**Hand-over after visit: outfitter chain, walking and birdwatching**

They want an 8 x 30 field binocular with a neck strap and rain guard, for walkers who carry it all day and pass it between friends. Quantity: 20,000 a year.

**Seeing**
- Magnification 8, full 30 mm objectives, field at least 130 m at 1000 m.
- Eye spacing 56 to 72 mm, with a stop at each end. It must stay where it is set, yet fold by hand: 0.5 to 1.5 N m.
- One finger refocuses both eyes, from far away to 4 m. Whole range within 2.5 turns.
- Short-sighted users, up to 4 dioptres, take their spectacles off. Their eyes may differ by 4 dioptres either way.

**Carrying**
- It goes into their rucksack's lid pocket, 185 x 140 x 70 mm, however it was last set.
- At most 750 g without a case.
- The rain guard stays on the strap and covers both eyecups without refolding, for eye spacings up to 65 mm.

**Rough use**
- Showers and dust, no immersion.
- A snatch on the strap: 150 N, shared by both sides.
- Someone leaning on one eyecup while it stands on its front end: 100 N.
- Someone forcing the fold past its end: 8 N m.
- Knocks of 100 g in any direction must not shift the optics.
- Their repair counter must be able to bring the two pictures back together without taking the body apart.

**Our side**
We are a light-metal instrument works. All ground glass is bought finished and we cannot correct it. Each binocular gets one pass over the alignment bench, so nothing can depend on repeated fitting there.

## Design

**Getting 131 mm of light into 140 mm**

I start with the glass. An objective of 131 mm focal length and an eyepiece of 16.4 give 131 / 16.4 = 7.99 times. A field of 130 m needs a stop of 0.13 x 131 = 17 mm. I take 19.2, which gives 147 m.

The picture must be turned upright. A relay lens adds at least four times its own focal length: even at 15 mm that makes 131 + 60 = 191 mm before the eyepiece, and the pocket's longest side is 185. Roof prisms make a slim straight tube, but the roof splits the beam, and an angle error of seconds doubles the picture. We cannot correct bought glass. Porro prisms forgive small errors, because a whole prism can be turned in its seat, and they fold the path. The pocket has room for their sideways step.

About 44 mm behind the objective the axial beam is 30 x (131 - 44) / 131 = 20 mm wide, so the prisms are 20 wide with a beam step of 20.5. Two of them, crossed, sit on opposite sides of one shelf in the housing. Its first light hole is 20.2.

A 25 g prism pulls with 25 N at 100 g. Glue alone would carry that in tension, so each prism gets a spring strap over its ridge, held at both ends and bent 0.5 mm. At roughly 64 N/mm that is about 30 N.

**Folding without play**

Eyepieces 37.5 mm from a central hinge give 75 mm spacing when flat and 2 x 37.5 x cos 45° = 53 mm with each half folded 45°. Shoulders on the cast arms meet at both ends.

A plain pin is simplest. With 0.04 mm of play over knuckles 45 mm apart it tilts one half by 3 minutes, which the eye sees seven times larger. So the left housing's knuckles turn on two brass cones, pressed home by a disc spring at 240 N that also follows wear. The upper cone is slit and closes on the axle; the lower one slides on it and is pinned against turning. With friction of 0.15 the cones give 2 x 0.15 x 240 x 5.9 / sin 30° = 850 N mm.

**One finger, two eyepieces**

A focusing lens inside each body would leave the outside still and seal better, but it needs two more moving cells and a linkage across the hinge. For showers I can move the eyepieces instead. Both ride on arms folding about the hinge axis, and a wheel there lifts them.

Focusing at 4 m takes 131² / 3869 = 4.4 mm; I allow 6 outward, which reaches 3 m. One dioptre is 16.4² / 1000 = 0.27 mm, so 1.4 inward serves 5 dioptres. The total is 7.4 mm. A single-start thread of 2 mm pitch would take 3.7 turns. Two starts, Tr 10 x 4, take 1.85.

The sleeves overlap their guide tubes by only 11 mm at full extension, on a 30 mm diameter, and could cock. The threaded stem therefore has a 4 mm tail guided over 30 mm inside the focus shaft, and a disc spring holds both arm hubs down on the stem's collar. The hubs have 0.24 mm of play on the stem, so that the guide tubes alone centre the eyepieces.

For unequal eyes the right lens tube turns in a four-start thread of 4 mm lead: 126° moves it 1.4 mm. An O-ring seals and brakes it. The left eyepiece uses the same pieces, set and lacquered.

**Bringing the pictures together**

Screws that tilt the prisms would need holes in the housing. I shift the objective instead. Its cell and the ring round it are each bored 0.35 mm off centre; turning one in the other moves the lens anywhere within 0.7 mm. A lock ring clamps them through a washer whose tabs cannot turn, so tightening does not drag the setting. A screwed trim cap hides all this and touches none of it.

**Making 20,000**

Housings and bridge arms are die cast in A380 aluminium, then machined and painted. Zinc casts well too, but walls of 2 mm, about 155 round and 62 high, are 19 cm³ a side; zinc would add some 150 g to the pair and break the mass limit. Casting asks for draft, cores from both ends and 0.3 mm of stock on machined faces.

The covers are drawn from 0.61 mm 5052 sheet and held by the shoulders of the guide tubes and objective barrels, with one small screw in each lower cover. Barrels, cells, rings and tubes are turned from 6061 and anodised, with fits that allow for the coat. The axle and stem are stainless, the cones and focus shaft brass, so unlike metals run together. Prism clamps and washers are stamped, eyecups moulded in ABS. The body's covering, the strap and the guard are leather, all die-cut or trimmed.

Lenses, prisms, disc springs, O-rings, pins, standard screws and rivets are bought.

**Order of assembly**

Prisms, pads and clamps go in first, then covering, covers, guide tubes and objectives. The left half slides between the right half's knuckles with the hinge sleeve and slit cone in place; axle, lower cone, spring and nut follow. Next come focus shaft, wheel, stem and end screw. The finished eyepieces drop over stem and guide tubes, and the scale cap closes the stack. After the bench, the strap is threaded through guard and lugs and riveted.

**Check against the brief**

- Magnification and aperture: met, 7.99 and 30 mm.
- Field: met, 147 m. The outer part dims, to an estimated quarter of the light at the very edge; the lens supplier must confirm this.
- Eye spacing: met, 53 to 75 mm with stops.
- Fold friction: about 1.05 N m including the bridge hubs, and 0.7 to 1.4 for friction of 0.1 to 0.2. To be tested.
- Focus: range and turns met, 3 m and 1.85 turns. One finger needs 50 / 13.75 = 3.6 N at the wheel's rim, plus the sleeves' drag, still to be measured.
- Dioptres: met, 5 short-sighted on the wheel and 5 each way on the right eye.
- Pocket: met by the binocular itself; how the strap and guard pack beside it is to be tried. The worst width is 165 mm, part folded; the worst depth about 62, fully folded; the height 126, with wheel and right eyepiece fully out.
- Mass: met by the parts list, about 670 g.
- Guard: met. It is 105 mm long inside; 65 + 32.5 = 97.5 leaves room for the strap.
- Strap, 75 N a side: the lug's two legs see 75 x 4.5 / 6 mm³ = 56 MPa, a third of what the casting yields at. The rivets are to be tested.
- Eyecup, 100 N: the bridge hubs are only 2.6 mm thick where the arms join them. If the guide tube took none of the bending, they would see about 100 x 27.5 / 20 mm³ = 137 MPa, near the casting's yield. To be tested, with the threads below.
- Forced fold, 8 N m: about 750 N on the shoulders. To be tested, as draft makes them touch unevenly.
- Knocks: not shown. 30 N stands against 25 N on paper, a thin margin that varies with strip thickness, and 0.1 mm less bend costs 6 N. The clamps' bend must be reworked for the height tolerances. Sideways, the prisms need their glue and the objective cells the lock ring's friction; both must be worked out. To be tested.
- Realignment: access is met, from the front with the trim cap off. The 0.7 mm swings the picture by 0.7 / 131 rad = 18 minutes; whether that covers the errors of prisms, seats and hinge must be added up.
- One bench pass: not in hand yet. With 0.1 mm of seat play a prism can turn 0.1 / 10.25 rad = 0.6° and lean the picture by twice that, out of reach under the covers. A jig must square the prisms before gluing.
- Showers and dust: to be tested. The covers rely on wax alone.

Some weak spots stay open; the buyer must be asked about the first three. Eye relief is only about 14 mm, so spectacle wearers lose field. There are no light shields round the prisms. The lugs stand at the back, so the binocular hangs tilted. The hinge sleeve is only 0.05 mm short of its gap, and some will need pushing in by hand; it must be made shorter.

design.py (build123d, millimetres) builds the pieces and their assembly, and ends with product, the parts list, where each made piece names the folder of its shop programs. Its other words: bodies: what moves as one, the first standing still; joins: how the copies of a body hold; joints: a tree, each at 0 in the pose drawn; holds_by: the pair that keeps a setting, or hand, or load; stops: copies that meet at the end of a range; loops: pins that close a linkage; couples: gears, screws, belts and cables; order: each copy with the way it comes from, and how far; show: about six seconds of the product at work; slings: cloth or cord fast to two bodies; in_place: wound, tied or threaded where it sits; yearly: how many are made in a year; spec: the ratings, loads, sizes and flows of such a product; lead: screwed in along its way. Part 1 of 2:

FILE: design.py
"""8 x 30 Porro prism binocular with centre focus, neck strap and rain guard."""
from functools import cache
from math import acos, cos, degrees, pi, radians, sin, tan

from build123d import *


# Each half is drawn as the right one, with the hinge on the z axis and the eyepiece on the x axis.
REACH, OFFSET = 37.5, 20.5  # hinge to eyepiece; sideways step of the beam in each prism
EYE, TURN, OBJECTIVE = Vector(REACH, 0), Vector(REACH, -OFFSET), Vector(REACH + OFFSET, -OFFSET)
ORIGIN, WAIST = Vector(0, 0), (EYE + OBJECTIVE) / 2
FOLD, FOLD_MOST = 38.5, 45  # each half out of the flat
STOCK, BREAK = 0.3, 0.2  # on cast faces that are machined; chamfer of turned edges
FIT, COAT = 0.04, 0.02  # play of running fits; what anodising takes from it

# Housing
FOOT, PARTING, TOP = 15, 19, 77
LOBE_R, WEB_R, BODY_DRAFT = 14.4, 11.7, 1.4  # at the parting
CONE_R, CONE_SLOPE, BLEND = 19.8, 0.1, 10
DRAFT, SLIDE_DRAFT, BORE_DRAFT = 2, 1.5, 4
SHELF, SHELF_T, SEAT_WEB = 52, 5, 2
POCKET_R, BULGE_R, THROAT_R = 11.2, 12.1, 7.8  # cored rooms at their mouths
SEAT_R = 10.1
LIGHT_HOLES, MOUTH_D = [(OBJECTIVE, 2 * SEAT_R), (TURN, 18), (EYE, 18)], 21.5  # the first one and its mouth pass the whole cone of light
POST, POST_R, WELL_R, CLAMP_RISE = TURN + (13.5, 13.5), 2.5, 2.4, 22
GUIDE_M, BARREL_M, BARREL_PITCH, FINE, FINER = 22, 35, 1.25, 0.75, 0.5  # optical threads
NECK, NECK_BORED, RELIEF = 6, 8.8, 1.1  # length of the threaded necks, depth of their holes, least thread relief
COVER_SCREW, SCREW_DEPTH = EYE + (0, 12.8), 5.5
LUG_AT, LUG_Z, LUG_T = Vector(55.7, 7.4), 68, 3  # middle of the strap bar
LUG_W, LUG_BAR, LUG_SLOT, LUG_ROOT = 13.6, 2.6, (9, 3.2), 12

# Hinge arms
ARM_T, ARM_TOP = 6, 71
KNUCKLE_R, LAP_R, SHOULDER_R, LAP_GAP = 9, 9.3, 12, 0.6
LAPS = (PARTING + ARM_T / 2, ARM_TOP - ARM_T / 2)
OUTER_LAPS, INNER_LAPS = [(LAPS[0] - way * LAP_GAP / 2, LAPS[1] + way * LAP_GAP / 2) for way in (1, -1)]
INNER_FACES = (PARTING + ARM_T, ARM_TOP - ARM_T)
FACING_D, FACING_X, SPOT_D = 50, -15, 15  # machined faces between the arms

# Hinge: the inner knuckles turn without play between two brass cones, which a spring presses into them
AXLE_D, AXLE_SEAT, AXLE_ROOM, AXLE_Z, AXLE_HEAD = 10, 10.5, 10.3, 14.2, 1.5  # shank, its holes in the top knuckle and the inner ones
TAPER_D, TAPER_TIP, TAPER_ANGLE, SLIT = 12.6, 10.9, 30, 0.8
BUSH_D, BUSH_BORE, BUSH_Z, BUSH_FLANGE, NUT_D, NUT_Z = 13, 10.03, 17.6, (20.4, 1), 14.5, 14
PIN_D, PIN_L, AXLE_PIN, BUSH_PIN, STEM_PIN = 2, 4, 7.6, 8.2, 6

# Covers and covering
COVER_T, COVER_GAP, COVER_BEND, TOP_SKIRT = 0.61, 0.75, 0.8, 4.5
SKIN_T, GLUE = 0.5, 0.05
OUTER_SKIN, INNER_SKIN = (PARTING + 0.1, TOP - TOP_SKIRT + 0.5), (INNER_FACES[0] + 1.1, INNER_FACES[1] - 1.1)
SEAM_AT, SEAM_TURN = Vector(24.5, -24), 29
SEAM = Location(SEAM_AT, SEAM_TURN)

# Prisms
PRISM_W, RIDGE = 20, 2
PRISM_H = (OFFSET + PRISM_W - RIDGE) / 2
PAD = (4, 8, 0.5)
CLAMP_W, CLAMP_T, CLAMP_HOLE = 4.4, 0.46, 2.2  # a bowed strap between a screw and a slot in the wall, 30 N on the ridge
CLAMP_FLAT, CLAMP_BEND, CLAMP_BOW, CLAMP_ANGLE, CLAMP_TONGUE = 2.4, 2, 20, 7, 10
CLAMP_FREE = (2.6, 4.9)  # degrees that the bend and the bow are formed further than they sit: 0.5 at the ridge
NOTCH_D, NOTCH_H, NOTCH_AT, CLAMP_SLIDE = 10, 1, 21.5, 1.5  # the slot, its centre from the screw; the strap's way into it

# Objective: f 131, in two eccentrics; its image of a far object lies in the field stop
CAP_D, CAP_M, CAP_LIP, CAP_GAP = 40, 38.5, 0.8, 0.3
APERTURE, LENS_D, LENS_EDGE, RETAINER_M, RETAINER_H = 30, 31.4, 6, 32, 2.2
RING_D, CELL_D, CELL_Z, CELL_H, RING_FLANGE, THROW = 36, 34.1, 3.5, 9.2, 0.7, 0.35
LOCK_M, LOCK_H, TAB_T, TAB_W = 36.5, 2.2, 0.3, 2.2  # the lock ring presses the tab washer, that the cell, and the cell the ring
SLOT, RING_SLOT, KEY_SLOT = (1.6, 0.8), (1.6, 0.6), (2.4, 3)  # width and depth of the spanner slots; the barrel's also take the tabs

# Eyepiece: f 16.4, with its focus 8.4 before the field lens, at the edge of the field stop; its lenses are 2 wider in the clear than the stop
SLEEVE_D, SLEEVE_Z, SLEEVE_TOP = 33.6, 81, 104.2
GUIDE_D, GUIDE_BORE, GUIDE_TOP, LAND_Z = 30.4, 28.6, 98, 100.5
MOUNT_Z, MOUNT_M, PILOT_D, PILOT_Z = 87, 29, 26.7, 94  # a plain pilot centres the lens tube in its mount
HELICOID_D, DIOPTRE_LEAD, DIOPTRE_PITCH, DIOPTRE_WAY = 26.5, 4, 1, 1.4  # a four-start trapezoidal thread under the pilot, 5 dioptres each way
HELICOID_GAP, HELICOID_TIP = 0.08, 0.36  # at the crests; width of the groove's floor, with room for the coats
SEAL_D, SEAL_CORD, SEAL_GROOVE, SEAL_Z = 25, 1, 1.3, 100.5  # the O-ring seals the pilot and brakes the dioptre ring
TUBE_Z, TUBE_TOP, TUBE_D, STOP_RING_H = 82, 110, 25, 3
OCULAR_D, CLEAR_D, FIELD_D, FIELD_M, FIELD_H, FIELD_THREAD, SPACER_H = 22.4, 21.2, 19.2, 23, 9.2, 4, 4.5
IMAGE_Z = 83.1  # the edge of the field stop, where the focal planes of objective and eyepiece meet
FIELD_LENS, MIDDLE_LENS, EYE_LENS = (5, -0.3, 1.2), (1.5, 1.3, 1.3), (2.5, 2.9, 0.5)  # edge thickness, bulge below and above
DIOPTRE_D, DIOPTRE_Z, DIOPTRE_TOP, DIOPTRE_RIBS, DIOPTRE_SCREWS = 37.6, 98, 112.4, 92, 107.1
SKIRT_D, SKIRT_TOP = 35.3, 103.6  # the smooth band under the ribs
CUP_D, CUP_TOP, CUP_MOUTH, CUP_THROAT, CUP_STEPS = 32.5, 118.5, 28.5, 20.5, 8
CUP_SPIGOT, CUP_RUN_OUT = 3.8, 0.6  # the cup's thread, below and above the ring's top

# Bridge and focus drive
BRIDGE_Z, BRIDGE_LAP, BRIDGE_HUB, BRIDGE_TOP = 88, 91.3, 94.5, 96.3
BRIDGE_W, HUB_R, HUB_GAP = 9.4, 9.7, 0.3
WASHER_D, WASHER_BORE, WASHER_T, HUB_PLAY = 16, 7.1, 0.61, 0.2  # the hubs float on the stem, so that the guide tubes alone centre the sleeves
WHEEL_D, WHEEL_Z, WHEEL_TOP, WHEEL_RIBS, WHEEL_SCREW, WHEEL_TICKS = 27.5, 73, 86.3, 53, 80, 20
TICK_W, TICK_DEPTH = 0.8, 0.25
WHEEL_TICK, SCALE_TICK, INDEX_TICK = (10.2, 11.9), (7.4, 9.8), (10, 12)  # from radius, to radius
SPACINGS = range(56, 73, 4)
SCALE_TOP, SCALE_SINK = 97.8, 5.6
FOCUS_IN, FOCUS_OUT = 1.4, 6  # from infinity: 5 dioptres of short sight, and 3 m
FOCUS_D, FOCUS_LEAD, FOCUS_PITCH, FOCUS_RELIEF = 10, 4, 2, 3.15  # ISO 2904 Tr 10 x 4 (P2)
FLANKS, CREST_GAP, GROOVE_TIP = 30, 0.25, 0.62
SHAFT_D, HEAD_D, JOURNAL_D, TAIL_D, END_M = 8, 16, 7, 4, 6
SHAFT_Z, THRUST_D, COLLAR_T, TAIL_Z = 15.4, (14, 18), 1.7, 38  # the shaft's head runs on a ring face of the axle

# Disc springs: outside, bore, thickness and free height; then the height as fitted
WHEEL_SPRING, WHEEL_SPRING_H = (12.8, 7.2, 0.25, 0.5), 0.32  # the end screw sets it to 29 N, for 50 N mm at the wheel
BRIDGE_SPRING, BRIDGE_SPRING_H = (14, 7.2, 0.35, 0.8), 0.57  # DIN 2093 C 14, holds both hubs down on the stem's collar
HINGE_SPRING, HINGE_SPRING_H = (20, 10.2, 0.5, 1.15), 0.75  # DIN 2093 C 20; the nut sets it to 240 N, for 1 N m at the hinge

# Leather
STRAP_W, STRAP_T, STRAP_SLOPE, STRAP_TAIL, RIVET_AT = 8, 2, 27, 28.5, 5.5
RIVET_D, RIVET_POST, RIVET_CAP = 3, 2.2, (8, 1.2)
GUARD_Y, GUARD_TOP, GUARD_SPAN, GUARD_R, GUARD_H, GUARD_T, GUARD_FLOOR = 87, 72, 66, 22, 13, 2.5, 2  # takes both eyecups at the scale's widest spacing
GUARD_SLOT, GUARD_SLOT_DROP, GUARD_SEAM = (3, 34, 2.2), 5, 0.1  # from and to angle, height; under the rim
STRAP_LOOP = [(-88, None, 50), (-146, 101, 45), (-154, 180, 50), (-84, 228, 50), (40, 248, 45), (72, 226, 50),
              (149, 206, 35), (185, 98, 22), (135, 88, 40), (95, None, 40)]  # x, y, radius on the floor

RING_TURNS, WHEEL_TURN = (192, 238), 240  # where the set screws stand

# Levels that follow
COVER_FOOT, COVER_TOP = FOOT - COVER_T, TOP + COVER_T
NUT_SEAT, END_SEAT, SHAFT_SEAT = BUSH_Z - HINGE_SPRING_H, NUT_Z - WHEEL_SPRING_H, ARM_TOP + AXLE_HEAD
LOWER_HUB, UPPER_HUB = (BRIDGE_Z + STOCK, BRIDGE_LAP - WASHER_T / 2), (BRIDGE_LAP + WASHER_T / 2, BRIDGE_HUB - STOCK)
COLLAR_Z, STEM_TOP = LOWER_HUB[0] - COLLAR_T, UPPER_HUB[1] + WASHER_T + BRIDGE_SPRING_H
SHAFT_TOP = COLLAR_Z - FOCUS_IN
SHAFT_FLOOR = SHAFT_SEAT + 1.2
SHAFT_THREAD, STEM_THREAD = (SHAFT_FLOOR + FOCUS_RELIEF, SHAFT_TOP), (SHAFT_FLOOR + FOCUS_IN + 0.2, COLLAR_Z - FOCUS_RELIEF)
STOP_TOP, HELICOID_TOP, RING_SEAT = MOUNT_Z - DIOPTRE_WAY, PILOT_Z - DIOPTRE_WAY, SLEEVE_TOP + DIOPTRE_WAY
STACK_Z = TUBE_Z + FIELD_H
MIDDLE_Z = STACK_Z + FIELD_LENS[0] + SPACER_H
STACK_TOP = MIDDLE_Z + MIDDLE_LENS[0] + SPACER_H + EYE_LENS[0]
CELL_TOP, TRIM_TOP, LOCK_TOP, RETAINER_Z = CELL_Z + CELL_H, COVER_FOOT - CAP_GAP, CELL_Z - TAB_T, CELL_Z + 0.2
LENS_Z, CUP_Z = RETAINER_Z + RETAINER_H, DIOPTRE_TOP - CUP_SPIGOT
CLAMP_SINE, CLAMP_DIP = sin(radians(CLAMP_ANGLE)), 1 - cos(radians(CLAMP_ANGLE))
CLAMP_DROP = CLAMP_RISE - SEAT_WEB / 2 - PRISM_H - PAD[2]
CLAMP_RUN = (CLAMP_DROP - (CLAMP_BEND + CLAMP_BOW + CLAMP_T) * CLAMP_DIP) / CLAMP_SINE
NOTCH_RISE = CLAMP_RISE - CLAMP_DROP + CLAMP_T + CLAMP_BOW * CLAMP_DIP + CLAMP_TONGUE * CLAMP_SINE
LUG = Location(LUG_AT + (0, 0, LUG_Z), -FOLD)
RIGHT, LEFT = Rot(Z=FOLD), Rot(Z=180 - FOLD)
BAR = (RIGHT * LUG).position


class Lathework:
    """A turned section standing at height z: steps of (diameter, up to height), or (from diameter, to diameter, up to height)
    for a cone, and threads of (male, diameter, pitch, from height, to height). An end that stays as parted off (+1 the top,
    -1 the foot) keeps square edges."""

    def __init__(self, z, outside, inside=(), threads=(), parted=0):
        self.z, self.length, self.parted = z, outside[-1][-1] - z, parted
        self.outside, self.inside = self.corners(outside, 1), self.corners(inside, -1)
        self.threads = [(male, d, pitch, low - z, high - z) for male, d, pitch, low, high in threads]

    def corners(self, steps, side):
        """(radius, height) from the foot up, with the square edges broken that show from an end."""
        points, low = [], 0
        for k, step in enumerate(steps):
            first, last, high = step[0] / 2, step[-2] / 2, step[-1] - self.z
            for radius, height, way, others in ((first, low, 1, steps[:k]), (last, high, -1, steps[k + 1:])):
                proud = radius > 0 and first == last and (others or way != -self.parted) and all(side * (2 * radius - d) > 4 * BREAK for s in others for d in s[:-1])
                new = [(radius - side * BREAK, height), (radius, height + way * BREAK)][::way] if proud else [(radius, height)]
                points += [p for p in new if p not in points]
            low = high
        return points or [(0, 0), (0, self.length)]

    def solid(self, centre=(0, 0)):
        """The section revolved; the bore may lie off centre."""
        with BuildPart() as piece:
            with BuildSketch(Plane.XZ):
                Polygon((0, 0), *self.outside, (0, self.length), align=None)
            revolve(axis=Axis.Z)
            if bore := [p for p in self.inside if p[0]]:
                with BuildSketch(Plane.XZ.moved(Pos(centre))):
                    Polygon((0, bore[0][1]), *bore, (0, bore[-1][1]), align=None)
                revolve(axis=Axis((*centre, 0), (0, 0, 1)), mode=Mode.SUBTRACT)
        return piece.part

    def listed(self):
        return [{"male": male, "d": d, "pitch": pitch, "from": [0, 0, low], "to": [0, 0, high]} for male, d, pitch, low, high in self.threads]


def relief(pitch):
    return max(1.5 * pitch, RELIEF)


def neck(d, pitch, shoulder, end):
    """Steps of a male thread that stands on a shoulder, with its relief."""
    root, width = d - 1.6 * pitch, relief(pitch)
    return [(root, shoulder + width), (d, end)] if end > shoulder else [(d, shoulder - width), (root, shoulder)]


def taper(d):
    """How far a hinge cone of that diameter lies inside its knuckle."""
    return (TAPER_D - d) / 2 / tan(radians(TAPER_ANGLE))


def trapezoid(d, lead, pitch, gap, tip, level):
    """The grooves of a nut and of its screw: crest and root diameter, height where one passes the x axis, lead, pitch and floor."""
    return (d - pitch, d + 2 * gap, level, lead, pitch, tip), (d, d - pitch - 2 * gap, level - pitch / 2, lead, pitch, tip)


SHAFT_GROOVE, STEM_GROOVE = trapezoid(FOCUS_D, FOCUS_LEAD, FOCUS_PITCH, CREST_GAP, GROOVE_TIP, SHAFT_TOP)
MOUNT_GROOVE, TUBE_GROOVE = trapezoid(HELICOID_D, DIOPTRE_LEAD, DIOPTRE_PITCH, HELICOID_GAP, HELICOID_TIP, PILOT_Z)
PILOT, CONE_D = PILOT_D - FIT - COAT, BUSH_D - FIT / 2
TRIM_CAP = Lathework(0, [(CAP_D - 1.2, CAP_D, 0.6), (CAP_D, TRIM_TOP)], [(LENS_D, CAP_LIP), (CAP_M - FINER, 7), (CAP_M, TRIM_TOP)],
                     [(False, CAP_M, FINER, 7, TRIM_TOP)])
BARREL = Lathework(CAP_LIP, [(CAP_M - 0.6, 8), (CAP_M, COVER_FOOT), *neck(BARREL_M, BARREL_PITCH, COVER_FOOT, COVER_FOOT + NECK)],
                   [(LOCK_M, CELL_Z + 0.1), (RING_D, CELL_TOP + RING_FLANGE), (APERTURE + 1, COVER_FOOT + NECK)],
                   [(True, CAP_M, FINER, 8, COVER_FOOT), (True, BARREL_M, BARREL_PITCH, COVER_FOOT + relief(BARREL_PITCH), COVER_FOOT + NECK),
                    (False, LOCK_M, FINER, CAP_LIP, CELL_Z + 0.1)])
ECCENTRIC = Lathework(CELL_Z + 0.3, [(RING_D - FIT - COAT, CELL_TOP + RING_FLANGE)], [(CELL_D, CELL_TOP), (APERTURE + 1.4, APERTURE + 1, CELL_TOP + RING_FLANGE)])
CELL = Lathework(CELL_Z, [(CELL_D - FIT - COAT, CELL_TOP)], [(RETAINER_M, LENS_Z + 0.8), (LENS_D + 0.1, LENS_Z + LENS_EDGE), (APERTURE, CELL_TOP)],
                 [(False, RETAINER_M, FINER, CELL_Z, LENS_Z + 0.8)])
RETAINER = Lathework(RETAINER_Z, [(RETAINER_M, LENS_Z)], [(APERTURE, LENS_Z)], [(True, RETAINER_M, FINER, RETAINER_Z, LENS_Z)], -1)
LOCK_RING = Lathework(LOCK_TOP - LOCK_H, [(LOCK_M, LOCK_TOP)], [(RETAINER_M, LOCK_TOP)], [(True, LOCK_M, FINER, LOCK_TOP - LOCK_H, LOCK_TOP)], -1)
GUIDE = Lathework(COVER_TOP - NECK, [*neck(GUIDE_M, FINE, COVER_TOP, 0), (GUIDE_D - FIT - COAT, GUIDE_TOP)], [(19.4, COVER_TOP + 1.4), (GUIDE_BORE, GUIDE_TOP)],
                  [(True, GUIDE_M, FINE, COVER_TOP - NECK, COVER_TOP - relief(FINE))])
MOUNT = Lathework(MOUNT_Z, [(GUIDE_BORE - 0.4, LAND_Z - 0.8), (GUIDE_D - 0.2, LAND_Z), *neck(MOUNT_M, FINER, LAND_Z, SLEEVE_TOP)],
                  [(MOUNT_GROOVE[0], PILOT_Z), (PILOT_D, SLEEVE_TOP - 0.8), (PILOT_D, PILOT_D + 0.6, SLEEVE_TOP)],
                  [(True, MOUNT_M, FINER, LAND_Z + RELIEF, SLEEVE_TOP)])
LENS_TUBE = Lathework(TUBE_Z, [*neck(TUBE_D, FINER, STOP_TOP, 0), (HELICOID_D, HELICOID_TOP), (TUBE_D, HELICOID_TOP + FOCUS_RELIEF), (PILOT, SEAL_Z - SEAL_GROOVE / 2),
                               (SEAL_D, SEAL_Z + SEAL_GROOVE / 2), (PILOT, RING_SEAT), (TUBE_D - 2 * FIT, TUBE_TOP)],
                      [(FIELD_M, STACK_Z + 0.8), (OCULAR_D + 0.1, STACK_TOP), (CLEAR_D, TUBE_TOP)],
                      [(True, TUBE_D, FINER, TUBE_Z, STOP_TOP - RELIEF), (False, FIELD_M, FINER, TUBE_Z, STACK_Z + 0.8)])
STOP_RING = Lathework(STOP_TOP - STOP_RING_H, [(GUIDE_BORE - 1, STOP_TOP)], [(TUBE_D, STOP_TOP)], [(False, TUBE_D, FINER, STOP_TOP - STOP_RING_H, STOP_TOP)])
FIELD_STOP = Lathework(TUBE_Z, [(FIELD_M - 0.8, STACK_Z - FIELD_THREAD), (FIELD_M, STACK_Z)], [(FIELD_D, IMAGE_Z), (FIELD_D, CLEAR_D, STACK_Z)],
                       [(True, FIELD_M, FINER, STACK_Z - FIELD_THREAD, STACK_Z)])
SPACER = Lathework(0, [(OCULAR_D, SPACER_H)], [(CLEAR_D, SPACER_H)])
DIOPTRE_RING = Lathework(DIOPTRE_Z, [(SKIRT_D, SKIRT_TOP), (DIOPTRE_D, DIOPTRE_TOP - 1), (DIOPTRE_D, DIOPTRE_D - 3, DIOPTRE_TOP)],
                         [(SLEEVE_D + 0.1, RING_SEAT), (TUBE_D, CUP_Z), (CUP_D + 0.2, CUP_Z + RELIEF), (CUP_D, DIOPTRE_TOP)], [(False, CUP_D, FINER, CUP_Z + RELIEF, DIOPTRE_TOP)])
CUP = Lathework(CUP_Z, [(CUP_D, CUP_TOP)], [], [(True, CUP_D, FINER, CUP_Z, DIOPTRE_TOP + CUP_RUN_OUT)])
AXLE = Lathework(AXLE_Z, [(AXLE_D, OUTER_LAPS[1] + 0.2), (AXLE_SEAT + 0.03, ARM_TOP), (2 * LAP_R - 0.2, SHAFT_SEAT)], [(SHAFT_D, SHAFT_SEAT - 0.3), (SHAFT_D, THRUST_D[0], SHAFT_SEAT)],
                 [(True, AXLE_D, FINE, AXLE_Z, BUSH_Z + 0.5)])
HINGE_RING = Lathework(INNER_LAPS[1] - taper(TAPER_TIP), [(TAPER_TIP, CONE_D, INNER_LAPS[1] - taper(CONE_D)), (CONE_D, OUTER_LAPS[1])], [(AXLE_D, OUTER_LAPS[1])], parted=1)
HINGE_BUSH = Lathework(BUSH_Z, [(BUSH_FLANGE[0], BUSH_Z + BUSH_FLANGE[1]), (CONE_D, INNER_LAPS[0] + taper(CONE_D)), (CONE_D, TAPER_TIP, INNER_LAPS[0] + taper(TAPER_TIP))],
                       [(BUSH_BORE, INNER_LAPS[0] + taper(TAPER_TIP))])
HINGE_NUT = Lathework(NUT_Z, [(NUT_D, NUT_SEAT)], [(AXLE_D, NUT_SEAT)], [(False, AXLE_D, FINE, NUT_Z, NUT_SEAT)])
HINGE_SLEEVE = Lathework(INNER_FACES[0], [(15, INNER_FACES[0] + 1.2), (13, INNER_FACES[1] - 0.05)], [(AXLE_D + 0.1, INNER_FACES[1] - 0.05)])
SHAFT = Lathework(SHAFT_Z, [(SHAFT_D - FIT, SHAFT_SEAT), (THRUST_D[1], WHEEL_Z), (HEAD_D - FIT, SHAFT_TOP)],
                  [(END_M, SHAFT_Z + 9), (END_M - 0.7, TAIL_Z + FOCUS_OUT), (TAIL_D, SHAFT_FLOOR), (SHAFT_GROOVE[1] + 0.3, SHAFT_THREAD[0]), (SHAFT_GROOVE[0], SHAFT_TOP)],
                  [(False, END_M, FINE, SHAFT_Z, SHAFT_Z + 9)])
END_SCREW = Lathework(END_SEAT - 1.6, [(11, END_SEAT), (WHEEL_SPRING[1] - 0.2, SHAFT_Z - 0.8), *neck(END_M, FINE, SHAFT_Z - 0.8, SHAFT_Z + 7)], [],
                      [(True, END_M, FINE, SHAFT_Z - 0.8 + relief(FINE), SHAFT_Z + 7)])
STEM = Lathework(TAIL_Z, [(TAIL_D - FIT, STEM_THREAD[0]), (STEM_GROOVE[1] - 0.3, FOCUS_D, STEM_THREAD[0] + 0.8), (FOCUS_D, STEM_THREAD[1]),
                          (STEM_GROOVE[1] - 0.3, COLLAR_Z), (16.4, LOWER_HUB[0]), (JOURNAL_D - FIT, STEM_TOP)])
WHEEL = Lathework(WHEEL_Z, [(WHEEL_D, WHEEL_TOP)], [(HEAD_D, SHAFT_TOP - 0.2), (17.4, WHEEL_TOP)])

SCALE_CAP = Lathework(STEM_TOP, [(2 * HUB_R, SCALE_TOP - 0.6), (2 * HUB_R, 2 * HUB_R - 1.2, SCALE_TOP)], [(2.7, SCALE_TOP - (SCALE_SINK - 2.7) / 2), (2.7, SCALE_SINK, SCALE_TOP)])


def polar(radius, angle):
    return Vector(radius, 0).rotate(Axis.Z, angle)


def handed(part, left):
    return mirror(part, Plane.XZ) if left else part


def track(start, end, radius):
    """A slot between two centres."""
    with BuildSketch() as slot:
        SlotCenterPoint((start + end) / 2, end, 2 * radius)
    return slot.sketch


def drafted(sketch, start, end, draft=0):
    """The sketch, drawn at height start and narrowing toward height end."""
    with BuildPart() as body:
        with BuildSketch(Plane.XY.offset(start)):
            add(sketch)
        extrude(amount=abs(end - start), dir=(0, 0, end - start), taper=draft)
    return body.part


def disc(at, d, start, end, draft=0):
    """A round boss or hole between two heights."""
    with BuildSketch() as circle:
        with Locations(at):
            Circle(d / 2)
    return drafted(circle.sketch, start, end, draft)


def cone_r(z):
    return CONE_R - CONE_SLOPE * (z - PARTING)


def outline(z, grow=0, cone=True, web=True):
    """The housing's section at height z: two prism lobes, the web in the waist and the objective's cone."""
    grow_lobes = grow - (z - PARTING) * tan(radians(BODY_DRAFT))
    with BuildSketch() as section:
        add([track(TURN, end, LOBE_R + grow_lobes) for end in (EYE, OBJECTIVE)])
        if web:
            with Locations(WAIST):
                Rectangle((EYE - OBJECTIVE).length, 2 * (WEB_R + grow_lobes), rotation=-45)
        if cone:
            with Locations(OBJECTIVE):
                Circle(cone_r(z) + grow)
    return section.sketch


def lobes(grow=0, low=PARTING, high=TOP + STOCK, web=True):
    return drafted(outline(low, grow, False, web), low, high, BODY_DRAFT)


def cone(grow=0, low=PARTING, high=TOP + STOCK):
    with BuildPart() as body:
        with Locations(OBJECTIVE + (0, 0, (low + high) / 2)):
            Cone(cone_r(low) + grow, cone_r(high) + grow, high - low)
    return body.part


def body_form(grow=0, low=PARTING, high=TOP + STOCK):
    """The lobes and the objective's cone, blended at the front."""
    with BuildPart() as body:
        add([lobes(grow, low, high), cone(grow, low, high)])
        upright = body.edges().filter_by(lambda e: e.bounding_box().size.Z > (high - low) / 2 and REACH + 1 < e.center().X < OBJECTIVE.X)
        fillet(upright.sort_by(Axis.Y)[0], BLEND - grow)
    return body.part


def arm_outline(shrink=0):
    """A hinge arm with its knuckle, and the shoulders that end the fold both ways."""
    with BuildSketch() as arm:
        with BuildLine():
            Polyline(polar(SHOULDER_R, 90 - FOLD_MOST), (0, 0), (0, -SHOULDER_R), (8, -SHOULDER_R))
            TangentArc((8, -SHOULDER_R), (27, -23.5), tangent=(1, 0))
            Line((27, -23.5), (27, 6.5))
            ThreePointArc((27, 6.5), (17, 4), polar(SHOULDER_R, 90 - FOLD_MOST))
        make_face()
        Circle(KNUCKLE_R)
        if shrink:
            offset(amount=-shrink, kind=Kind.INTERSECTION)
    return arm.sketch


def arm_gap():
    """The room between the two arms, which widens toward the hinge for the slide."""
    with BuildPart() as gap:
        with BuildSketch(Plane.XZ.offset(25)):
            lean = lambda x: STOCK + x * tan(radians(SLIDE_DRAFT))
            Polygon(*[(x, INNER_FACES[0] + lean(x)) for x in (-40, REACH)], *[(x, INNER_FACES[1] - lean(x)) for x in (REACH, -40)], align=None)
        extrude(amount=-35)
    return gap.part


def lap_room():
    """The room between the outer knuckles."""
    return drafted(track(ORIGIN, Vector(-40, 0), LAP_R), OUTER_LAPS[0], LAPS[1])


def lug():
    with BuildPart() as plate:
        with BuildSketch(Location((0, (LUG_BAR - LUG_ROOT) / 2, -LUG_T / 2))):
            RectangleRounded(LUG_W, LUG_ROOT, 2.5)
            with Locations((0, (LUG_ROOT - LUG_SLOT[1]) / 2 - LUG_BAR)):
                RectangleRounded(*LUG_SLOT, 0.8, mode=Mode.SUBTRACT)
        extrude(amount=LUG_T, taper=DRAFT + 1)
    return LUG * plate.part


def prism_sides():
    """For the upper and the lower prism: its way from the shelf, the far end of its seat, and the end of the housing."""
    return (1, OBJECTIVE, TOP), (-1, EYE, FOOT)


def along_clamp(far, distance):
    """A place on the line from the post over the middle of a prism."""
    return POST + ((TURN + far) / 2 - POST).normalized() * distance


@cache
def housing_casting(outer):
    """The housing as cast, with the outer or the inner knuckles."""
    with BuildPart() as arms:
        add(drafted(arm_outline(), PARTING, INNER_FACES[0] + 1.5, DRAFT))
        add(drafted(arm_outline(0.3), INNER_FACES[1] - 1.5, ARM_TOP, DRAFT))
        add([arm_gap(), lap_room()] if outer else arm_gap(), mode=Mode.SUBTRACT)
        if outer:
            add(disc(ORIGIN, 2 * KNUCKLE_R - 1.6, ARM_TOP, ARM_TOP + STOCK, DRAFT))
    with BuildPart() as casting:
        add([body_form(), drafted(outline(PARTING), PARTING, FOOT - STOCK, DRAFT), arms.part, lug()])
        top, foot, floors = TOP + STOCK, FOOT - STOCK, (SHELF + SHELF_T / 2, SHELF - SHELF_T / 2)
        add([drafted(track(TURN, OBJECTIVE, POCKET_R), top, floors[0], DRAFT), drafted(track(TURN, EYE, THROAT_R), top, floors[0], DRAFT),
             disc(OBJECTIVE, 2 * BULGE_R, top, floors[0], DRAFT), disc(EYE, GUIDE_M - FINE - 2 * STOCK, top, floors[0], DRAFT),
             drafted(track(TURN, EYE, POCKET_R), foot, floors[1], SLIDE_DRAFT + 0.1),
             disc(OBJECTIVE, BARREL_M - BARREL_PITCH - 2 * STOCK, foot, floors[1], BORE_DRAFT)], mode=Mode.SUBTRACT)
        add(disc(POST, 2 * POST_R + 1, SHELF, SHELF - CLAMP_RISE, SLIDE_DRAFT))
        for way, far, end in prism_sides():
            add(drafted(track(TURN, far, SEAT_R - STOCK), SHELF + way * SHELF_T / 2, SHELF + way * (SEAT_WEB / 2 + STOCK), 2 * BORE_DRAFT), mode=Mode.SUBTRACT)
            seat, mouth = SHELF + way * CLAMP_RISE, end + way * STOCK
            add(drafted(track(along_clamp(far, -CLAMP_SLIDE), (TURN + far) / 2, WELL_R + abs(mouth - seat) * tan(radians(DRAFT))), mouth, seat, DRAFT), mode=Mode.SUBTRACT)
        for at, d in LIGHT_HOLES:
            add([disc(at, d - 2 * STOCK, SHELF + way * SHELF_T / 2, SHELF, BORE_DRAFT + 3) for way in (1, -1)], mode=Mode.SUBTRACT)
    return casting.part


def housing(outer):
    """The casting, machined."""
    with BuildPart() as body:
        add(housing_casting(outer))
        split(bisect_by=Plane.XY.offset(TOP), keep=Keep.BOTTOM)
        split(bisect_by=Plane.XY.offset(FOOT), keep=Keep.TOP)
        cuts = [disc(EYE, GUIDE_M, TOP, TOP - NECK_BORED), disc(OBJECTIVE, BARREL_M, FOOT, FOOT + NECK_BORED),
                disc(COVER_SCREW, 1.6, FOOT, FOOT + SCREW_DEPTH), disc(ORIGIN, AXLE_SEAT if outer else AXLE_ROOM, FOOT, TOP),
                disc(OBJECTIVE, MOUTH_D, SHELF - SHELF_T / 2, SHELF - SEAT_WEB / 2)]
        cuts += [disc(at, d, SHELF - SHELF_T / 2, SHELF + SHELF_T / 2) for at, d in LIGHT_HOLES]
        for way, far, end in prism_sides():
            cuts += [drafted(track(TURN, far, SEAT_R), SHELF + way * SEAT_WEB / 2, SHELF + way * SHELF_T / 2),
                     disc(POST, 2, SHELF + way * CLAMP_RISE, SHELF + way * (CLAMP_RISE - SCREW_DEPTH)),
                     disc(along_clamp(far, NOTCH_AT), NOTCH_D, SHELF + way * NOTCH_RISE, SHELF + way * (NOTCH_RISE - NOTCH_H))]
        if outer:
            cuts += [disc(ORIGIN, SPOT_D, LAPS[1], OUTER_LAPS[1]), disc(ORIGIN, 2 * LAP_R, ARM_TOP, TOP), disc(ORIGIN, BUSH_D, PARTING, LAPS[0]),
                     disc(Vector(AXLE_PIN, 0), PIN_D, LAPS[1], ARM_TOP), disc(Vector(BUSH_PIN, 0), PIN_D, PARTING, LAPS[0])]
        else:
            cuts.append(disc(Vector(FACING_X, 0), FACING_D, *INNER_FACES))
            for lap, end, way in zip(INNER_LAPS, (PARTING, ARM_TOP), (1, -1)):
                cuts += [disc(ORIGIN, 2 * LAP_R, end, lap), disc(ORIGIN, TAPER_D, lap, lap + way * taper(AXLE_D), TAPER_ANGLE)]
        for cut in cuts:
            add(cut, mode=Mode.SUBTRACT)
    return body.part


def make_right_housing():
    return housing(outer=True)


def make_left_housing():
    return handed(housing(outer=False), True)


def cover_outline(top, grow):
    """The cover's plan, grow outside the inside of its skirt."""
    with BuildSketch() as plan:
        add(outline(TOP - TOP_SKIRT if top else PARTING, COVER_GAP + grow))
        corners = plan.vertices().filter_by(lambda v: REACH + 1 < v.X < OBJECTIVE.X)
        front, back = corners.sort_by(Axis.Y)[0], corners.filter_by(lambda v: v.Y > -OFFSET / 2)
        fillet(back, (8 if top else 4) - grow)
        fillet(plan.vertices().sort_by_distance(front)[0], (100 if top else BLEND - COVER_GAP) - grow)
    return plan.sketch


def cover_form(top, grow, depth):
    """The cover filled solid, from its inner face at z = 0 to the given depth; the top one hangs down."""
    way = 1 if top else -1
    with BuildPart() as form:
        add(drafted(cover_outline(top, grow), way * grow, -way * depth))
        fillet(form.faces().sort_by(Axis.Z)[-1 if top else 0].edges(), COVER_BEND + grow)
    return form.part


def cover_holes(top):
    return [(EYE, GUIDE_M + 0.2)] if top else [(OBJECTIVE, BARREL_M + 0.2), (COVER_SCREW, 1.8)]


def cover_depth(top):
    return TOP_SKIRT if top else PARTING - FOOT - 0.2


@cache
def cover(top):
    with BuildPart() as pan:
        add(cover_form(top, COVER_T, cover_depth(top)))
        add(cover_form(top, 0, cover_depth(top) + 1), mode=Mode.SUBTRACT)
        add([disc(at, d, -1, 1) for at, d in cover_holes(top)], mode=Mode.SUBTRACT)
    return pan.part


def make_right_top_cover():
    return cover(True)


def make_left_top_cover():
    return handed(cover(True), True)


def make_right_bottom_cover():
    return cover(False)


def make_left_bottom_cover():
    return handed(cover(False), True)


def covering(outer):
    """The inner one lies between the arms and under the lug."""
    low, high = OUTER_SKIN if outer else INNER_SKIN
    with BuildPart() as skin:
        add(SEAM.inverse() * body_form(GLUE + SKIN_T, low, high))
        add(SEAM.inverse() * body_form(GLUE, low - 1, high + 1), mode=Mode.SUBTRACT)
        split(bisect_by=Plane.XZ, keep=Keep.TOP if outer else Keep.BOTTOM)
    return skin.part


def make_right_outer_covering():
    return covering(True)


def make_left_outer_covering():
    return handed(covering(True), True)


def make_right_inner_covering():
    return covering(False)


def make_left_inner_covering():
    return handed(covering(False), True)


def make_prism():
    with BuildPart() as prism:
        with BuildSketch():
            SlotCenterToCenter(OFFSET, PRISM_W)
        extrude(amount=PRISM_H)
        with BuildSketch(Plane.XZ):
            Trapezoid(OFFSET + PRISM_W + 0.2, PRISM_H, 45, align=(Align.CENTER, Align.MIN))
        extrude(amount=PRISM_W, both=True, mode=Mode.INTERSECT)
    return prism.part


def make_prism_pad():
    with BuildPart() as pad:
        with BuildSketch():
            RectangleRounded(*PAD[:2], 1)
        extrude(amount=PAD[2])
    return pad.part


def make_prism_clamp():
    with BuildPart() as clamp:
        with BuildSketch(Plane.XZ):
            with BuildLine():
                flat = Line((-CLAMP_W / 2 - 0.1, CLAMP_T / 2), (CLAMP_FLAT, CLAMP_T / 2))
                bend = JernArc(flat @ 1, (1, 0), CLAMP_BEND + CLAMP_T / 2, -CLAMP_ANGLE)
                run = PolarLine(bend @ 1, CLAMP_RUN, -CLAMP_ANGLE)
                bow = JernArc(run @ 1, run % 1, CLAMP_BOW + CLAMP_T / 2, 2 * CLAMP_ANGLE)
                PolarLine(bow @ 1, CLAMP_TONGUE, CLAMP_ANGLE)
            trace(line_width=CLAMP_T)
        extrude(amount=CLAMP_W / 2, both=True)
        corners = clamp.edges().filter_by(lambda e: abs(e.length - CLAMP_T) < 0.001).group_by(Axis.X)
        fillet(corners[0] + corners[-1], CLAMP_W / 2 - 0.2)
        Hole(CLAMP_HOLE / 2)
    return clamp.part


def lens(d, clear, edge, below, above):
    """A lens or cemented group, standing on the flat land of its edge."""
    with BuildPart() as glass:
        with BuildSketch(Plane.XZ):
            with BuildLine():
                Polyline((clear / 2, 0), (d / 2 - BREAK, 0), (d / 2, BREAK), (d / 2, edge - BREAK), (d / 2 - BREAK, edge), (clear / 2, edge))
                TangentArc((0, edge + above), (clear / 2, edge), tangent=(1, 0))
                Line((0, edge + above), (0, -below))
                TangentArc((0, -below), (clear / 2, 0), tangent=(1, 0))
            make_face()
        revolve(axis=Axis.Z)
    return glass.part


def slotted(work, centre=(0, 0), slot=SLOT, top=False):
    """A turned piece with a slot across its foot or its top, for a spanner or a driver."""
    with BuildPart() as piece:
        add(work.solid(centre))
        with Locations((0, 0, work.length * top)):
            Box(slot[0], 50, 2 * slot[1], mode=Mode.SUBTRACT)
    return piece.part


def grooved(blank, z, groove, low, high):
    """A piece that stands at height z, with every start of a trapezoidal thread cut between two heights."""
    crest, root, level, lead, pitch, tip = groove
    mouth = crest + (0.2 if crest > root else -0.2)
    wide = tip + abs(mouth - root) * tan(radians(FLANKS / 2))
    with BuildPart() as turn:
        with BuildSketch(Plane.XZ):
            Polygon((root / 2, -tip / 2), (root / 2, tip / 2), (mouth / 2, wide / 2), (mouth / 2, -wide / 2), align=None)
        with BuildLine():
            Helix(lead, lead, root / 2)
        sweep(is_frenet=True)
    length = disc(ORIGIN, 2 * crest, low - z - 0.1, high - z + 0.1)
    with BuildPart() as piece:
        add(blank)
        for k in range(int((level - high) / pitch + 0.5), int((level + lead - low) / pitch) + 1):
            add(Pos(Z=level - z - k * pitch) * turn.part & length, mode=Mode.SUBTRACT)
    return piece.part


def make_trim_cap():
    return TRIM_CAP.solid()


def make_objective_barrel():
    return slotted(BARREL, slot=KEY_SLOT)


def make_eccentric_ring():
    return slotted(ECCENTRIC, (THROW, 0))


def make_objective_cell():
    return slotted(CELL, (-THROW, 0))


def make_objective_retainer():
    return slotted(RETAINER, slot=RING_SLOT)


def tab_outline():
    with BuildSketch() as plan:
        Circle(RING_D / 2 - 0.1)
        Rectangle(TAB_W, CAP_M - 0.9)
        fillet(plan.vertices(), 0.25)
    return plan.sketch


def make_tab_washer():
    with BuildPart() as washer:
        add(drafted(tab_outline(), 0, TAB_T))
        Hole(LENS_D / 2)
    return washer.part


def make_lock_ring():
    return slotted(LOCK_RING, slot=RING_SLOT)


def make_guide_tube():
    return slotted(GUIDE, top=True)


def make_eyepiece_mount():
    return grooved(slotted(MOUNT), MOUNT.z, MOUNT_GROOVE, MOUNT_Z, PILOT_Z)


def make_lens_tube():
    return grooved(LENS_TUBE.solid(), LENS_TUBE.z, TUBE_GROOVE, STOP_TOP, HELICOID_TOP)


def make_stop_ring():
    return slotted(STOP_RING)


def make_field_stop():
    return slotted(FIELD_STOP)


def make_lens_spacer():
    return SPACER.solid()


def ribbed(work, d, count):
    module = d / (count + 2)
    flank = [(d / 2 - 2.25 * module, 0.37), (d / 2 + 0.1, 0.11)]  # radius, part of a pitch from the rib's middle
    rib = [*[(r, -part) for r, part in flank], *flank[::-1]]
    with BuildPart() as piece:
        with BuildSketch():
            Polygon(*[polar(r, 360 * (k + part) / count) for k in range(count) for r, part in rib], align=None)
        extrude(amount=work.length)
        add(work.solid(), mode=Mode.INTERSECT)
    return piece.part


def ticks(angles, radii, z):
    with BuildSketch() as marks:
        add([track(polar(radii[0], a), polar(radii[1], a), TICK_W / 2) for a in angles])
    return drafted(marks.sketch, z - TICK_DEPTH, z)


def radial(radius, angle, z):
    """The place of a set screw whose head lies at that radius."""
    return Rot(Z=angle) * Pos(radius, 0, z) * Rot(Y=90)


def make_dioptre_ring():
    with BuildPart() as ring:
        add(ribbed(DIOPTRE_RING, DIOPTRE_D, DIOPTRE_RIBS))
        with Locations(*[radial(DIOPTRE_D / 2, a, DIOPTRE_SCREWS - DIOPTRE_Z) for a in (0, 120, 240)]):
            Hole(1, 8)
    return ring.part

def make_eyecup():
    """A stepped funnel that hangs inside a threaded skirt."""
    high, low, crown = CUP.length, TUBE_TOP + 0.3 - CUP_Z, CUP_SPIGOT + 3
    step = Vector(CUP_MOUTH - CUP_THROAT, 2 * (high - low - 1)) / (2 * CUP_STEPS)
    stairs = [Vector(CUP_THROAT / 2, low + 1) + step * k + extra for k in range(CUP_STEPS) for extra in ((0, 0), (step.X - 0.1, 0.3))]
    with BuildPart() as cup:
        with BuildSketch(Plane.XZ) as section:
            Polygon((CUP_THROAT / 2 - 0.05, low), (CUP_THROAT / 2 + 1.2, low), (13.9, crown), (14.7, crown), (14.8, 0), (CUP_D / 2, 0),
                    (CUP_D / 2, CUP_SPIGOT + CUP_RUN_OUT), (CUP_D / 2 - 0.1, high), (CUP_MOUTH / 2, high), *stairs[::-1], align=None)
            fillet(section.vertices().filter_by_position(Axis.Y, crown, crown), 0.4)
            fillet(section.vertices().group_by(Axis.Y)[-1], 0.6)
        revolve(axis=Axis.Z)
    return cup.part


def bridge_outline(arm, hub):
    """The bridge's boss with its shoulders, and with or without the arm and the hub."""
    with BuildSketch() as plan:
        Circle(SHOULDER_R)
        if arm:
            Rectangle(REACH, BRIDGE_W, align=(Align.MIN, Align.CENTER))
            with Locations(EYE):
                Circle(SLEEVE_D / 2 - 0.2)
            fillet(plan.vertices().filter_by(lambda v: 0 < v.X < REACH), 3.5)
        Polygon((0, 0), polar(30, 88 - FOLD_MOST), (-30, 30), (-30, -30), polar(30, -88), align=None, mode=Mode.SUBTRACT)
        Circle(HUB_R if hub else HUB_R + HUB_GAP, mode=Mode.ADD if hub else Mode.SUBTRACT)
    return plan.sketch


@cache
def bridge_casting(lower):
    """A bridge arm with its eyepiece sleeve as cast, with the lower or the upper hub."""
    with BuildPart() as casting:
        add([disc(EYE, SLEEVE_D, BRIDGE_LAP, SLEEVE_Z, 1.3), disc(EYE, SLEEVE_D, BRIDGE_LAP, SLEEVE_TOP, DRAFT)])
        add(drafted(bridge_outline(True, not lower), BRIDGE_LAP, BRIDGE_TOP, DRAFT + 0.5))
        add(drafted(bridge_outline(False, lower), BRIDGE_LAP, BRIDGE_Z, DRAFT + 1))
        if not lower:
            add(disc(ORIGIN, 2 * (HUB_R + HUB_GAP) + 0.4, BRIDGE_TOP, BRIDGE_HUB, 2 * DRAFT), mode=Mode.SUBTRACT)
        add([disc(EYE, GUIDE_D - 2 * STOCK, SLEEVE_Z, LAND_Z - STOCK, DRAFT),
             disc(EYE, MOUNT_M - FINER - 2 * STOCK, SLEEVE_TOP, LAND_Z - STOCK, 2 * DRAFT)], mode=Mode.SUBTRACT)
    return casting.part


def bridge(lower):
    with BuildPart() as arm:
        add(bridge_casting(lower))
        add([disc(EYE, GUIDE_D, SLEEVE_Z, LAND_Z), disc(EYE, MOUNT_M, LAND_Z, SLEEVE_TOP), disc(ORIGIN, JOURNAL_D + HUB_PLAY, BRIDGE_Z, BRIDGE_TOP)], mode=Mode.SUBTRACT)
        add([disc(ORIGIN, 2 * HUB_R + 0.2, face, end) for face, end in zip(LOWER_HUB if lower else UPPER_HUB, (BRIDGE_Z, BRIDGE_TOP))], mode=Mode.SUBTRACT)
        add(disc(Vector(STEM_PIN, 0), PIN_D, BRIDGE_Z, BRIDGE_LAP) if lower else ticks([0], INDEX_TICK, BRIDGE_TOP), mode=Mode.SUBTRACT)
    return arm.part


def make_right_bridge():
    return bridge(lower=True)


def make_left_bridge():
    return handed(bridge(lower=False), True)


def make_hinge_axle():
    with BuildPart() as axle:
        add(AXLE.solid())
        with Locations((AXLE_PIN, 0, AXLE.length)):
            Hole(PIN_D / 2 + 0.05, AXLE_HEAD)
    return axle.part


def make_hinge_ring():
    """The upper cone is slit, so that it closes on the axle."""
    with BuildPart() as ring:
        add(HINGE_RING.solid())
        Box(SLIT, BUSH_D, BUSH_D, align=(Align.CENTER, Align.MIN, Align.CENTER), mode=Mode.SUBTRACT)
    return ring.part


def make_hinge_bush():
    """The lower cone slides in the outer knuckle, on a pin."""
    with BuildPart() as bush:
        add(HINGE_BUSH.solid())
        with Locations((BUSH_PIN, 0)):
            Hole(PIN_D / 2 + 0.05)
    return bush.part


def make_hinge_nut():
    return slotted(HINGE_NUT)


def make_hinge_sleeve():
    return HINGE_SLEEVE.solid()


def make_hub_washer():
    with BuildPart() as washer:
        with BuildSketch():
            Circle(WASHER_D / 2)
            Circle(WASHER_BORE / 2, mode=Mode.SUBTRACT)
        extrude(amount=WASHER_T)
    return washer.part


def disc_spring(d, bore, thickness, height):
    """Drawn about its middle, with the rim down."""
    with BuildPart() as spring:
        with BuildSketch(Plane.XZ):
            Polygon((d / 2, -height / 2), (d / 2, thickness - height / 2), (bore / 2, height / 2), (bore / 2, height / 2 - thickness), align=None)
        revolve(axis=Axis.Z)
    return spring.part


def make_focus_shaft():
    return grooved(SHAFT.solid(), SHAFT.z, SHAFT_GROOVE, *SHAFT_THREAD)


def make_end_screw():
    return slotted(END_SCREW)


def make_focus_stem():
    with BuildPart() as stem:
        add(grooved(STEM.solid(), STEM.z, STEM_GROOVE, *STEM_THREAD))
        with Locations((0, 0, STEM.length), Rot(X=180)):
            Hole(1.25, SCREW_DEPTH)
        with Locations((STEM_PIN, 0, LOWER_HUB[0] - TAIL_Z)):
            Hole((PIN_D + HUB_PLAY) / 2, COLLAR_T)
    return stem.part


WHEEL_ANGLES = [k * 360 / WHEEL_TICKS for k in range(WHEEL_TICKS)]
SCALE_ANGLES = [180 - 2 * degrees(acos(spacing / (2 * REACH))) for spacing in SPACINGS]


def make_focus_wheel():
    with BuildPart() as wheel:
        add(ribbed(WHEEL, WHEEL_D, WHEEL_RIBS))
        add(ticks(WHEEL_ANGLES, WHEEL_TICK, WHEEL.length), mode=Mode.SUBTRACT)
        with Locations(radial(WHEEL_D / 2, 0, WHEEL_SCREW - WHEEL_Z)):
            Hole(1.25, 8)
    return wheel.part


def make_scale_cap():
    with BuildPart() as cap:
        add(SCALE_CAP.solid())
        add(ticks(SCALE_ANGLES, SCALE_TICK, SCALE_CAP.length), mode=Mode.SUBTRACT)
    return cap.part


def make_guard_wall():
    with BuildPart() as wall:
        with BuildSketch():
            SlotCenterToCenter(GUARD_SPAN, 2 * GUARD_R)
            SlotCenterToCenter(GUARD_SPAN, 2 * (GUARD_R - GUARD_T), mode=Mode.SUBTRACT)
            with Locations((0, -GUARD_R)):
                Rectangle(GUARD_SEAM, 3 * GUARD_T, mode=Mode.SUBTRACT)
        extrude(amount=GUARD_H)
        with BuildSketch(Plane.XY.offset(GUARD_H - GUARD_SLOT_DROP)):
            with Locations((GUARD_SPAN / 2, 0)):
                Polygon((0, 0), *[polar(2 * GUARD_R, a - 90) for a in GUARD_SLOT[:2]], align=None)
            mirror(about=Plane.YZ)
        extrude(amount=-GUARD_SLOT[2], mode=Mode.SUBTRACT)
    return wall.part


def make_guard_floor():
    with BuildPart() as floor:
        with BuildSketch():
            SlotCenterToCenter(GUARD_SPAN, 2 * (GUARD_R - GUARD_T))
        extrude(amount=GUARD_FLOOR)
    return floor.part


def folded(angle, radius, skew):
    """From the start of a fold in the strap to its end: x runs along the strap, and the radius is that of its middle."""
    centre, slide = radius * (1 if angle > 0 else -1), radius * radians(abs(angle)) * tan(radians(skew))
    return Rot(Z=-skew) * Pos(0, slide, centre) * Rot(Y=-angle) * Pos(0, 0, -centre) * Rot(Z=skew)


STRAP_WRAP = 3.2  # round the lug's bar
STRAP_TIP = Pos(-BAR.X, BAR.Y, BAR.Z) * Rot(Z=-90) * Rot(Y=STRAP_SLOPE) * Pos(-STRAP_TAIL, 0, STRAP_WRAP)


@cache
def strap_rows():
    """From the left tip to the right one: a straight run, then a fold's angle, radius and skew."""
    close, ease, tight, curl = 15, 11, 3.1, 5
    meet = (STRAP_WRAP * (1 + cos(radians(close))) - ease * (1 - cos(radians(close))) - STRAP_T) / sin(radians(close))
    end = [(STRAP_TAIL, -180 - close, STRAP_WRAP, 0), (meet, close, ease, 0), (9.1, 90 + STRAP_SLOPE, 5, 0)]
    place = STRAP_TIP
    for run, *fold in end:
        place *= Pos(X=run) * folded(*fold)
    slot_z = GUARD_TOP - GUARD_SLOT_DROP - STRAP_T / 2
    end += [(place.position.Z - slot_z - tight, 90, tight, 0), (2.2, -90, tight, 0), (slot_z - tight - STRAP_W / 2 - 0.3 - pi * curl * sin(radians(45)), -180, curl, -45)]
    for run, *fold in end[3:]:
        place *= Pos(X=run) * folded(*fold)
    x, y, _ = place.position
    points = [Vector(x, y), *[Vector(u, v or y) for u, v, _ in STRAP_LOOP], Vector(-x, y)]
    loop, used = [], 0
    for before, corner, after, (*_, radius) in zip(points, points[1:], points[2:], STRAP_LOOP):
        angle = (corner - before).get_signed_angle(after - corner)
        lead = radius * tan(radians(abs(angle)) / 2)
        loop.append(((corner - before).length - used - lead, angle, radius, 0))
        used = lead
    runs = [(points[-1] - points[-2]).length - used, *[row[0] for row in end[::-1]]]
    return end + loop + [(run, angle, radius, -skew) for run, (_, angle, radius, skew) in zip(runs, end[::-1])]


def rivet_places():
    return [Pos(X=x) * STRAP_TIP * Pos(RIVET_AT, 0, -STRAP_T / 2) for x in (0, 2 * BAR.X)]


def make_strap():
    section = lambda place, skew: place * Rot(Z=-skew) * Plane.YZ.location * Face.make_rect(STRAP_W / cos(radians(skew)), STRAP_T)
    place, last, lengths = STRAP_TIP, section(STRAP_TIP, 0), []
    for run, angle, radius, skew in strap_rows():
        place *= Pos(X=run)
        count = 4 + int(abs(angle) / 10)
        fold = [section(place, skew), *[section(place * folded(angle * k / count, radius, skew), skew) for k in range(1, count + 1)]]
        lengths += [loft([last, fold[0]]), loft(fold)]
        place, last = place * folded(angle, radius, skew), fold[-1]
    lengths.append(loft([last, section(place * Pos(X=STRAP_TAIL), 0)]))
    with BuildPart() as strap:
        add(lengths)
        with Locations(*rivet_places()):
            Cylinder(RIVET_D / 2, 2 * STRAP_T + 1, mode=Mode.SUBTRACT)
    return strap.part


def rivet_half(socket):
    """The cap of a double cap rivet with its socket, or the cap with its post."""
    with BuildPart() as rivet:
        add(Pos(Z=STRAP_T) * screw(RIVET_D if socket else RIVET_POST, STRAP_T + 1, RIVET_CAP))
        if socket:
            add(disc(ORIGIN, RIVET_POST, -1, 1.2), mode=Mode.SUBTRACT)
    return rivet.part


def screw(d, length, head=None):
    """A pan head screw with a head of (diameter, height), or a set screw."""
    with BuildPart() as piece:
        Cylinder(d / 2, length, align=(Align.CENTER, Align.CENTER, Align.MAX))
        if head:
            Cylinder(head[0] / 2, head[1], align=(Align.CENTER, Align.CENTER, Align.MIN))
            fillet(piece.edges().group_by(Axis.Z)[-1], head[1] / 2)
    return piece.part


def spring_pin():
    """As it sits in its hole, with the slit closed."""
    return disc(ORIGIN, PIN_D, 0, PIN_L) - disc(ORIGIN, PIN_D - 0.8, 0, PIN_L)


def countersunk(d, length, head):
    with BuildPart() as piece:
        add(screw(d, length))
        Cone(d / 2, head / 2, (head - d) / 2, align=(Align.CENTER, Align.CENTER, Align.MAX))
    return piece.part


def both(at, z, turn=0):
    """The same place on the right half and on the left one."""
    return [half * Pos(at.X, side * at.Y, z) * Rot(Z=side * turn) for half, side in ((RIGHT, 1), (LEFT, -1))]


def on_prisms(rise, at=None, turns=(0, 90)):
    """Places above the upper prisms and below the lower ones, rise from the shelf: right, left, right, left."""
    return [place * Rot(X=90 - 90 * way) for (way, far, _), turn in zip(prism_sides(), turns) for place in both(at or (TURN + far) / 2, SHELF + way * rise, turn)]


CLAMPS = on_prisms(CLAMP_RISE, POST, [(along_clamp(far, 1) - POST).get_signed_angle(Vector(1, 0)) for _, far, _ in prism_sides()])

if __name__ == "__main__":
    prism, pad, clamp, spacer, washer = make_prism(), make_prism_pad(), make_prism_clamp(), make_lens_spacer(), make_hub_washer()
    clamp_screw, cover_screw, ring_screw, pin = screw(2, 4, (4, 1.6)), screw(1.6, 4, (3.2, 1.3)), screw(2, 6), spring_pin()
    barrel, eccentric, cell, retainer, trim_cap = make_objective_barrel(), make_eccentric_ring(), make_objective_cell(), make_objective_retainer(), make_trim_cap()
    guide, tube, stop_ring, field_stop, ring, cup = make_guide_tube(), make_lens_tube(), make_stop_ring(), make_field_stop(), make_dioptre_ring(), make_eyecup()
    tab_washer, lock_ring, mount, seal = make_tab_washer(), make_lock_ring(), make_eyepiece_mount(), Torus((SEAL_D + SEAL_CORD) / 2, SEAL_CORD / 2)
    objective = lens(LENS_D, APERTURE, LENS_EDGE, 1.6, 0.5)
    field_lens, middle_lens, eye_lens = [lens(OCULAR_D, CLEAR_D, *sizes) for sizes in (FIELD_LENS, MIDDLE_LENS, EYE_LENS)]
    rings = [Pos(place.position) * Rot(Z=turn) for place, turn in zip(both(EYE, DIOPTRE_Z), RING_TURNS)]
    wheel_place, guard_place = Pos(Z=WHEEL_Z) * Rot(Z=WHEEL_TURN), Pos(0, GUARD_Y, GUARD_TOP - GUARD_H)
    seams = both(SEAM_AT, 0, SEAM_TURN)
    assembly = Compound(children=[
        RIGHT * make_right_housing(),  # Right housing-1
        LEFT * make_left_housing(),  # Left housing-1
        RIGHT * Pos(Z=TOP) * make_right_top_cover(),  # Right top cover-1
        LEFT * Pos(Z=TOP) * make_left_top_cover(),  # Left top cover-1
        RIGHT * Pos(Z=FOOT) * make_right_bottom_cover(),  # Right bottom cover-1
        LEFT * Pos(Z=FOOT) * make_left_bottom_cover(),  # Left bottom cover-1
        *[place * Rot(X=180) * cover_screw for place in both(COVER_SCREW, COVER_FOOT)],  # Cover screw
        seams[0] * make_right_outer_covering(),  # Right outer covering-1
        seams[1] * make_left_outer_covering(),  # Left outer covering-1
        seams[0] * make_right_inner_covering(),  # Right inner covering-1
        seams[1] * make_left_inner_covering(),  # Left inner covering-1
        *[place * prism for place in on_prisms(SEAT_WEB / 2)],  # Prism
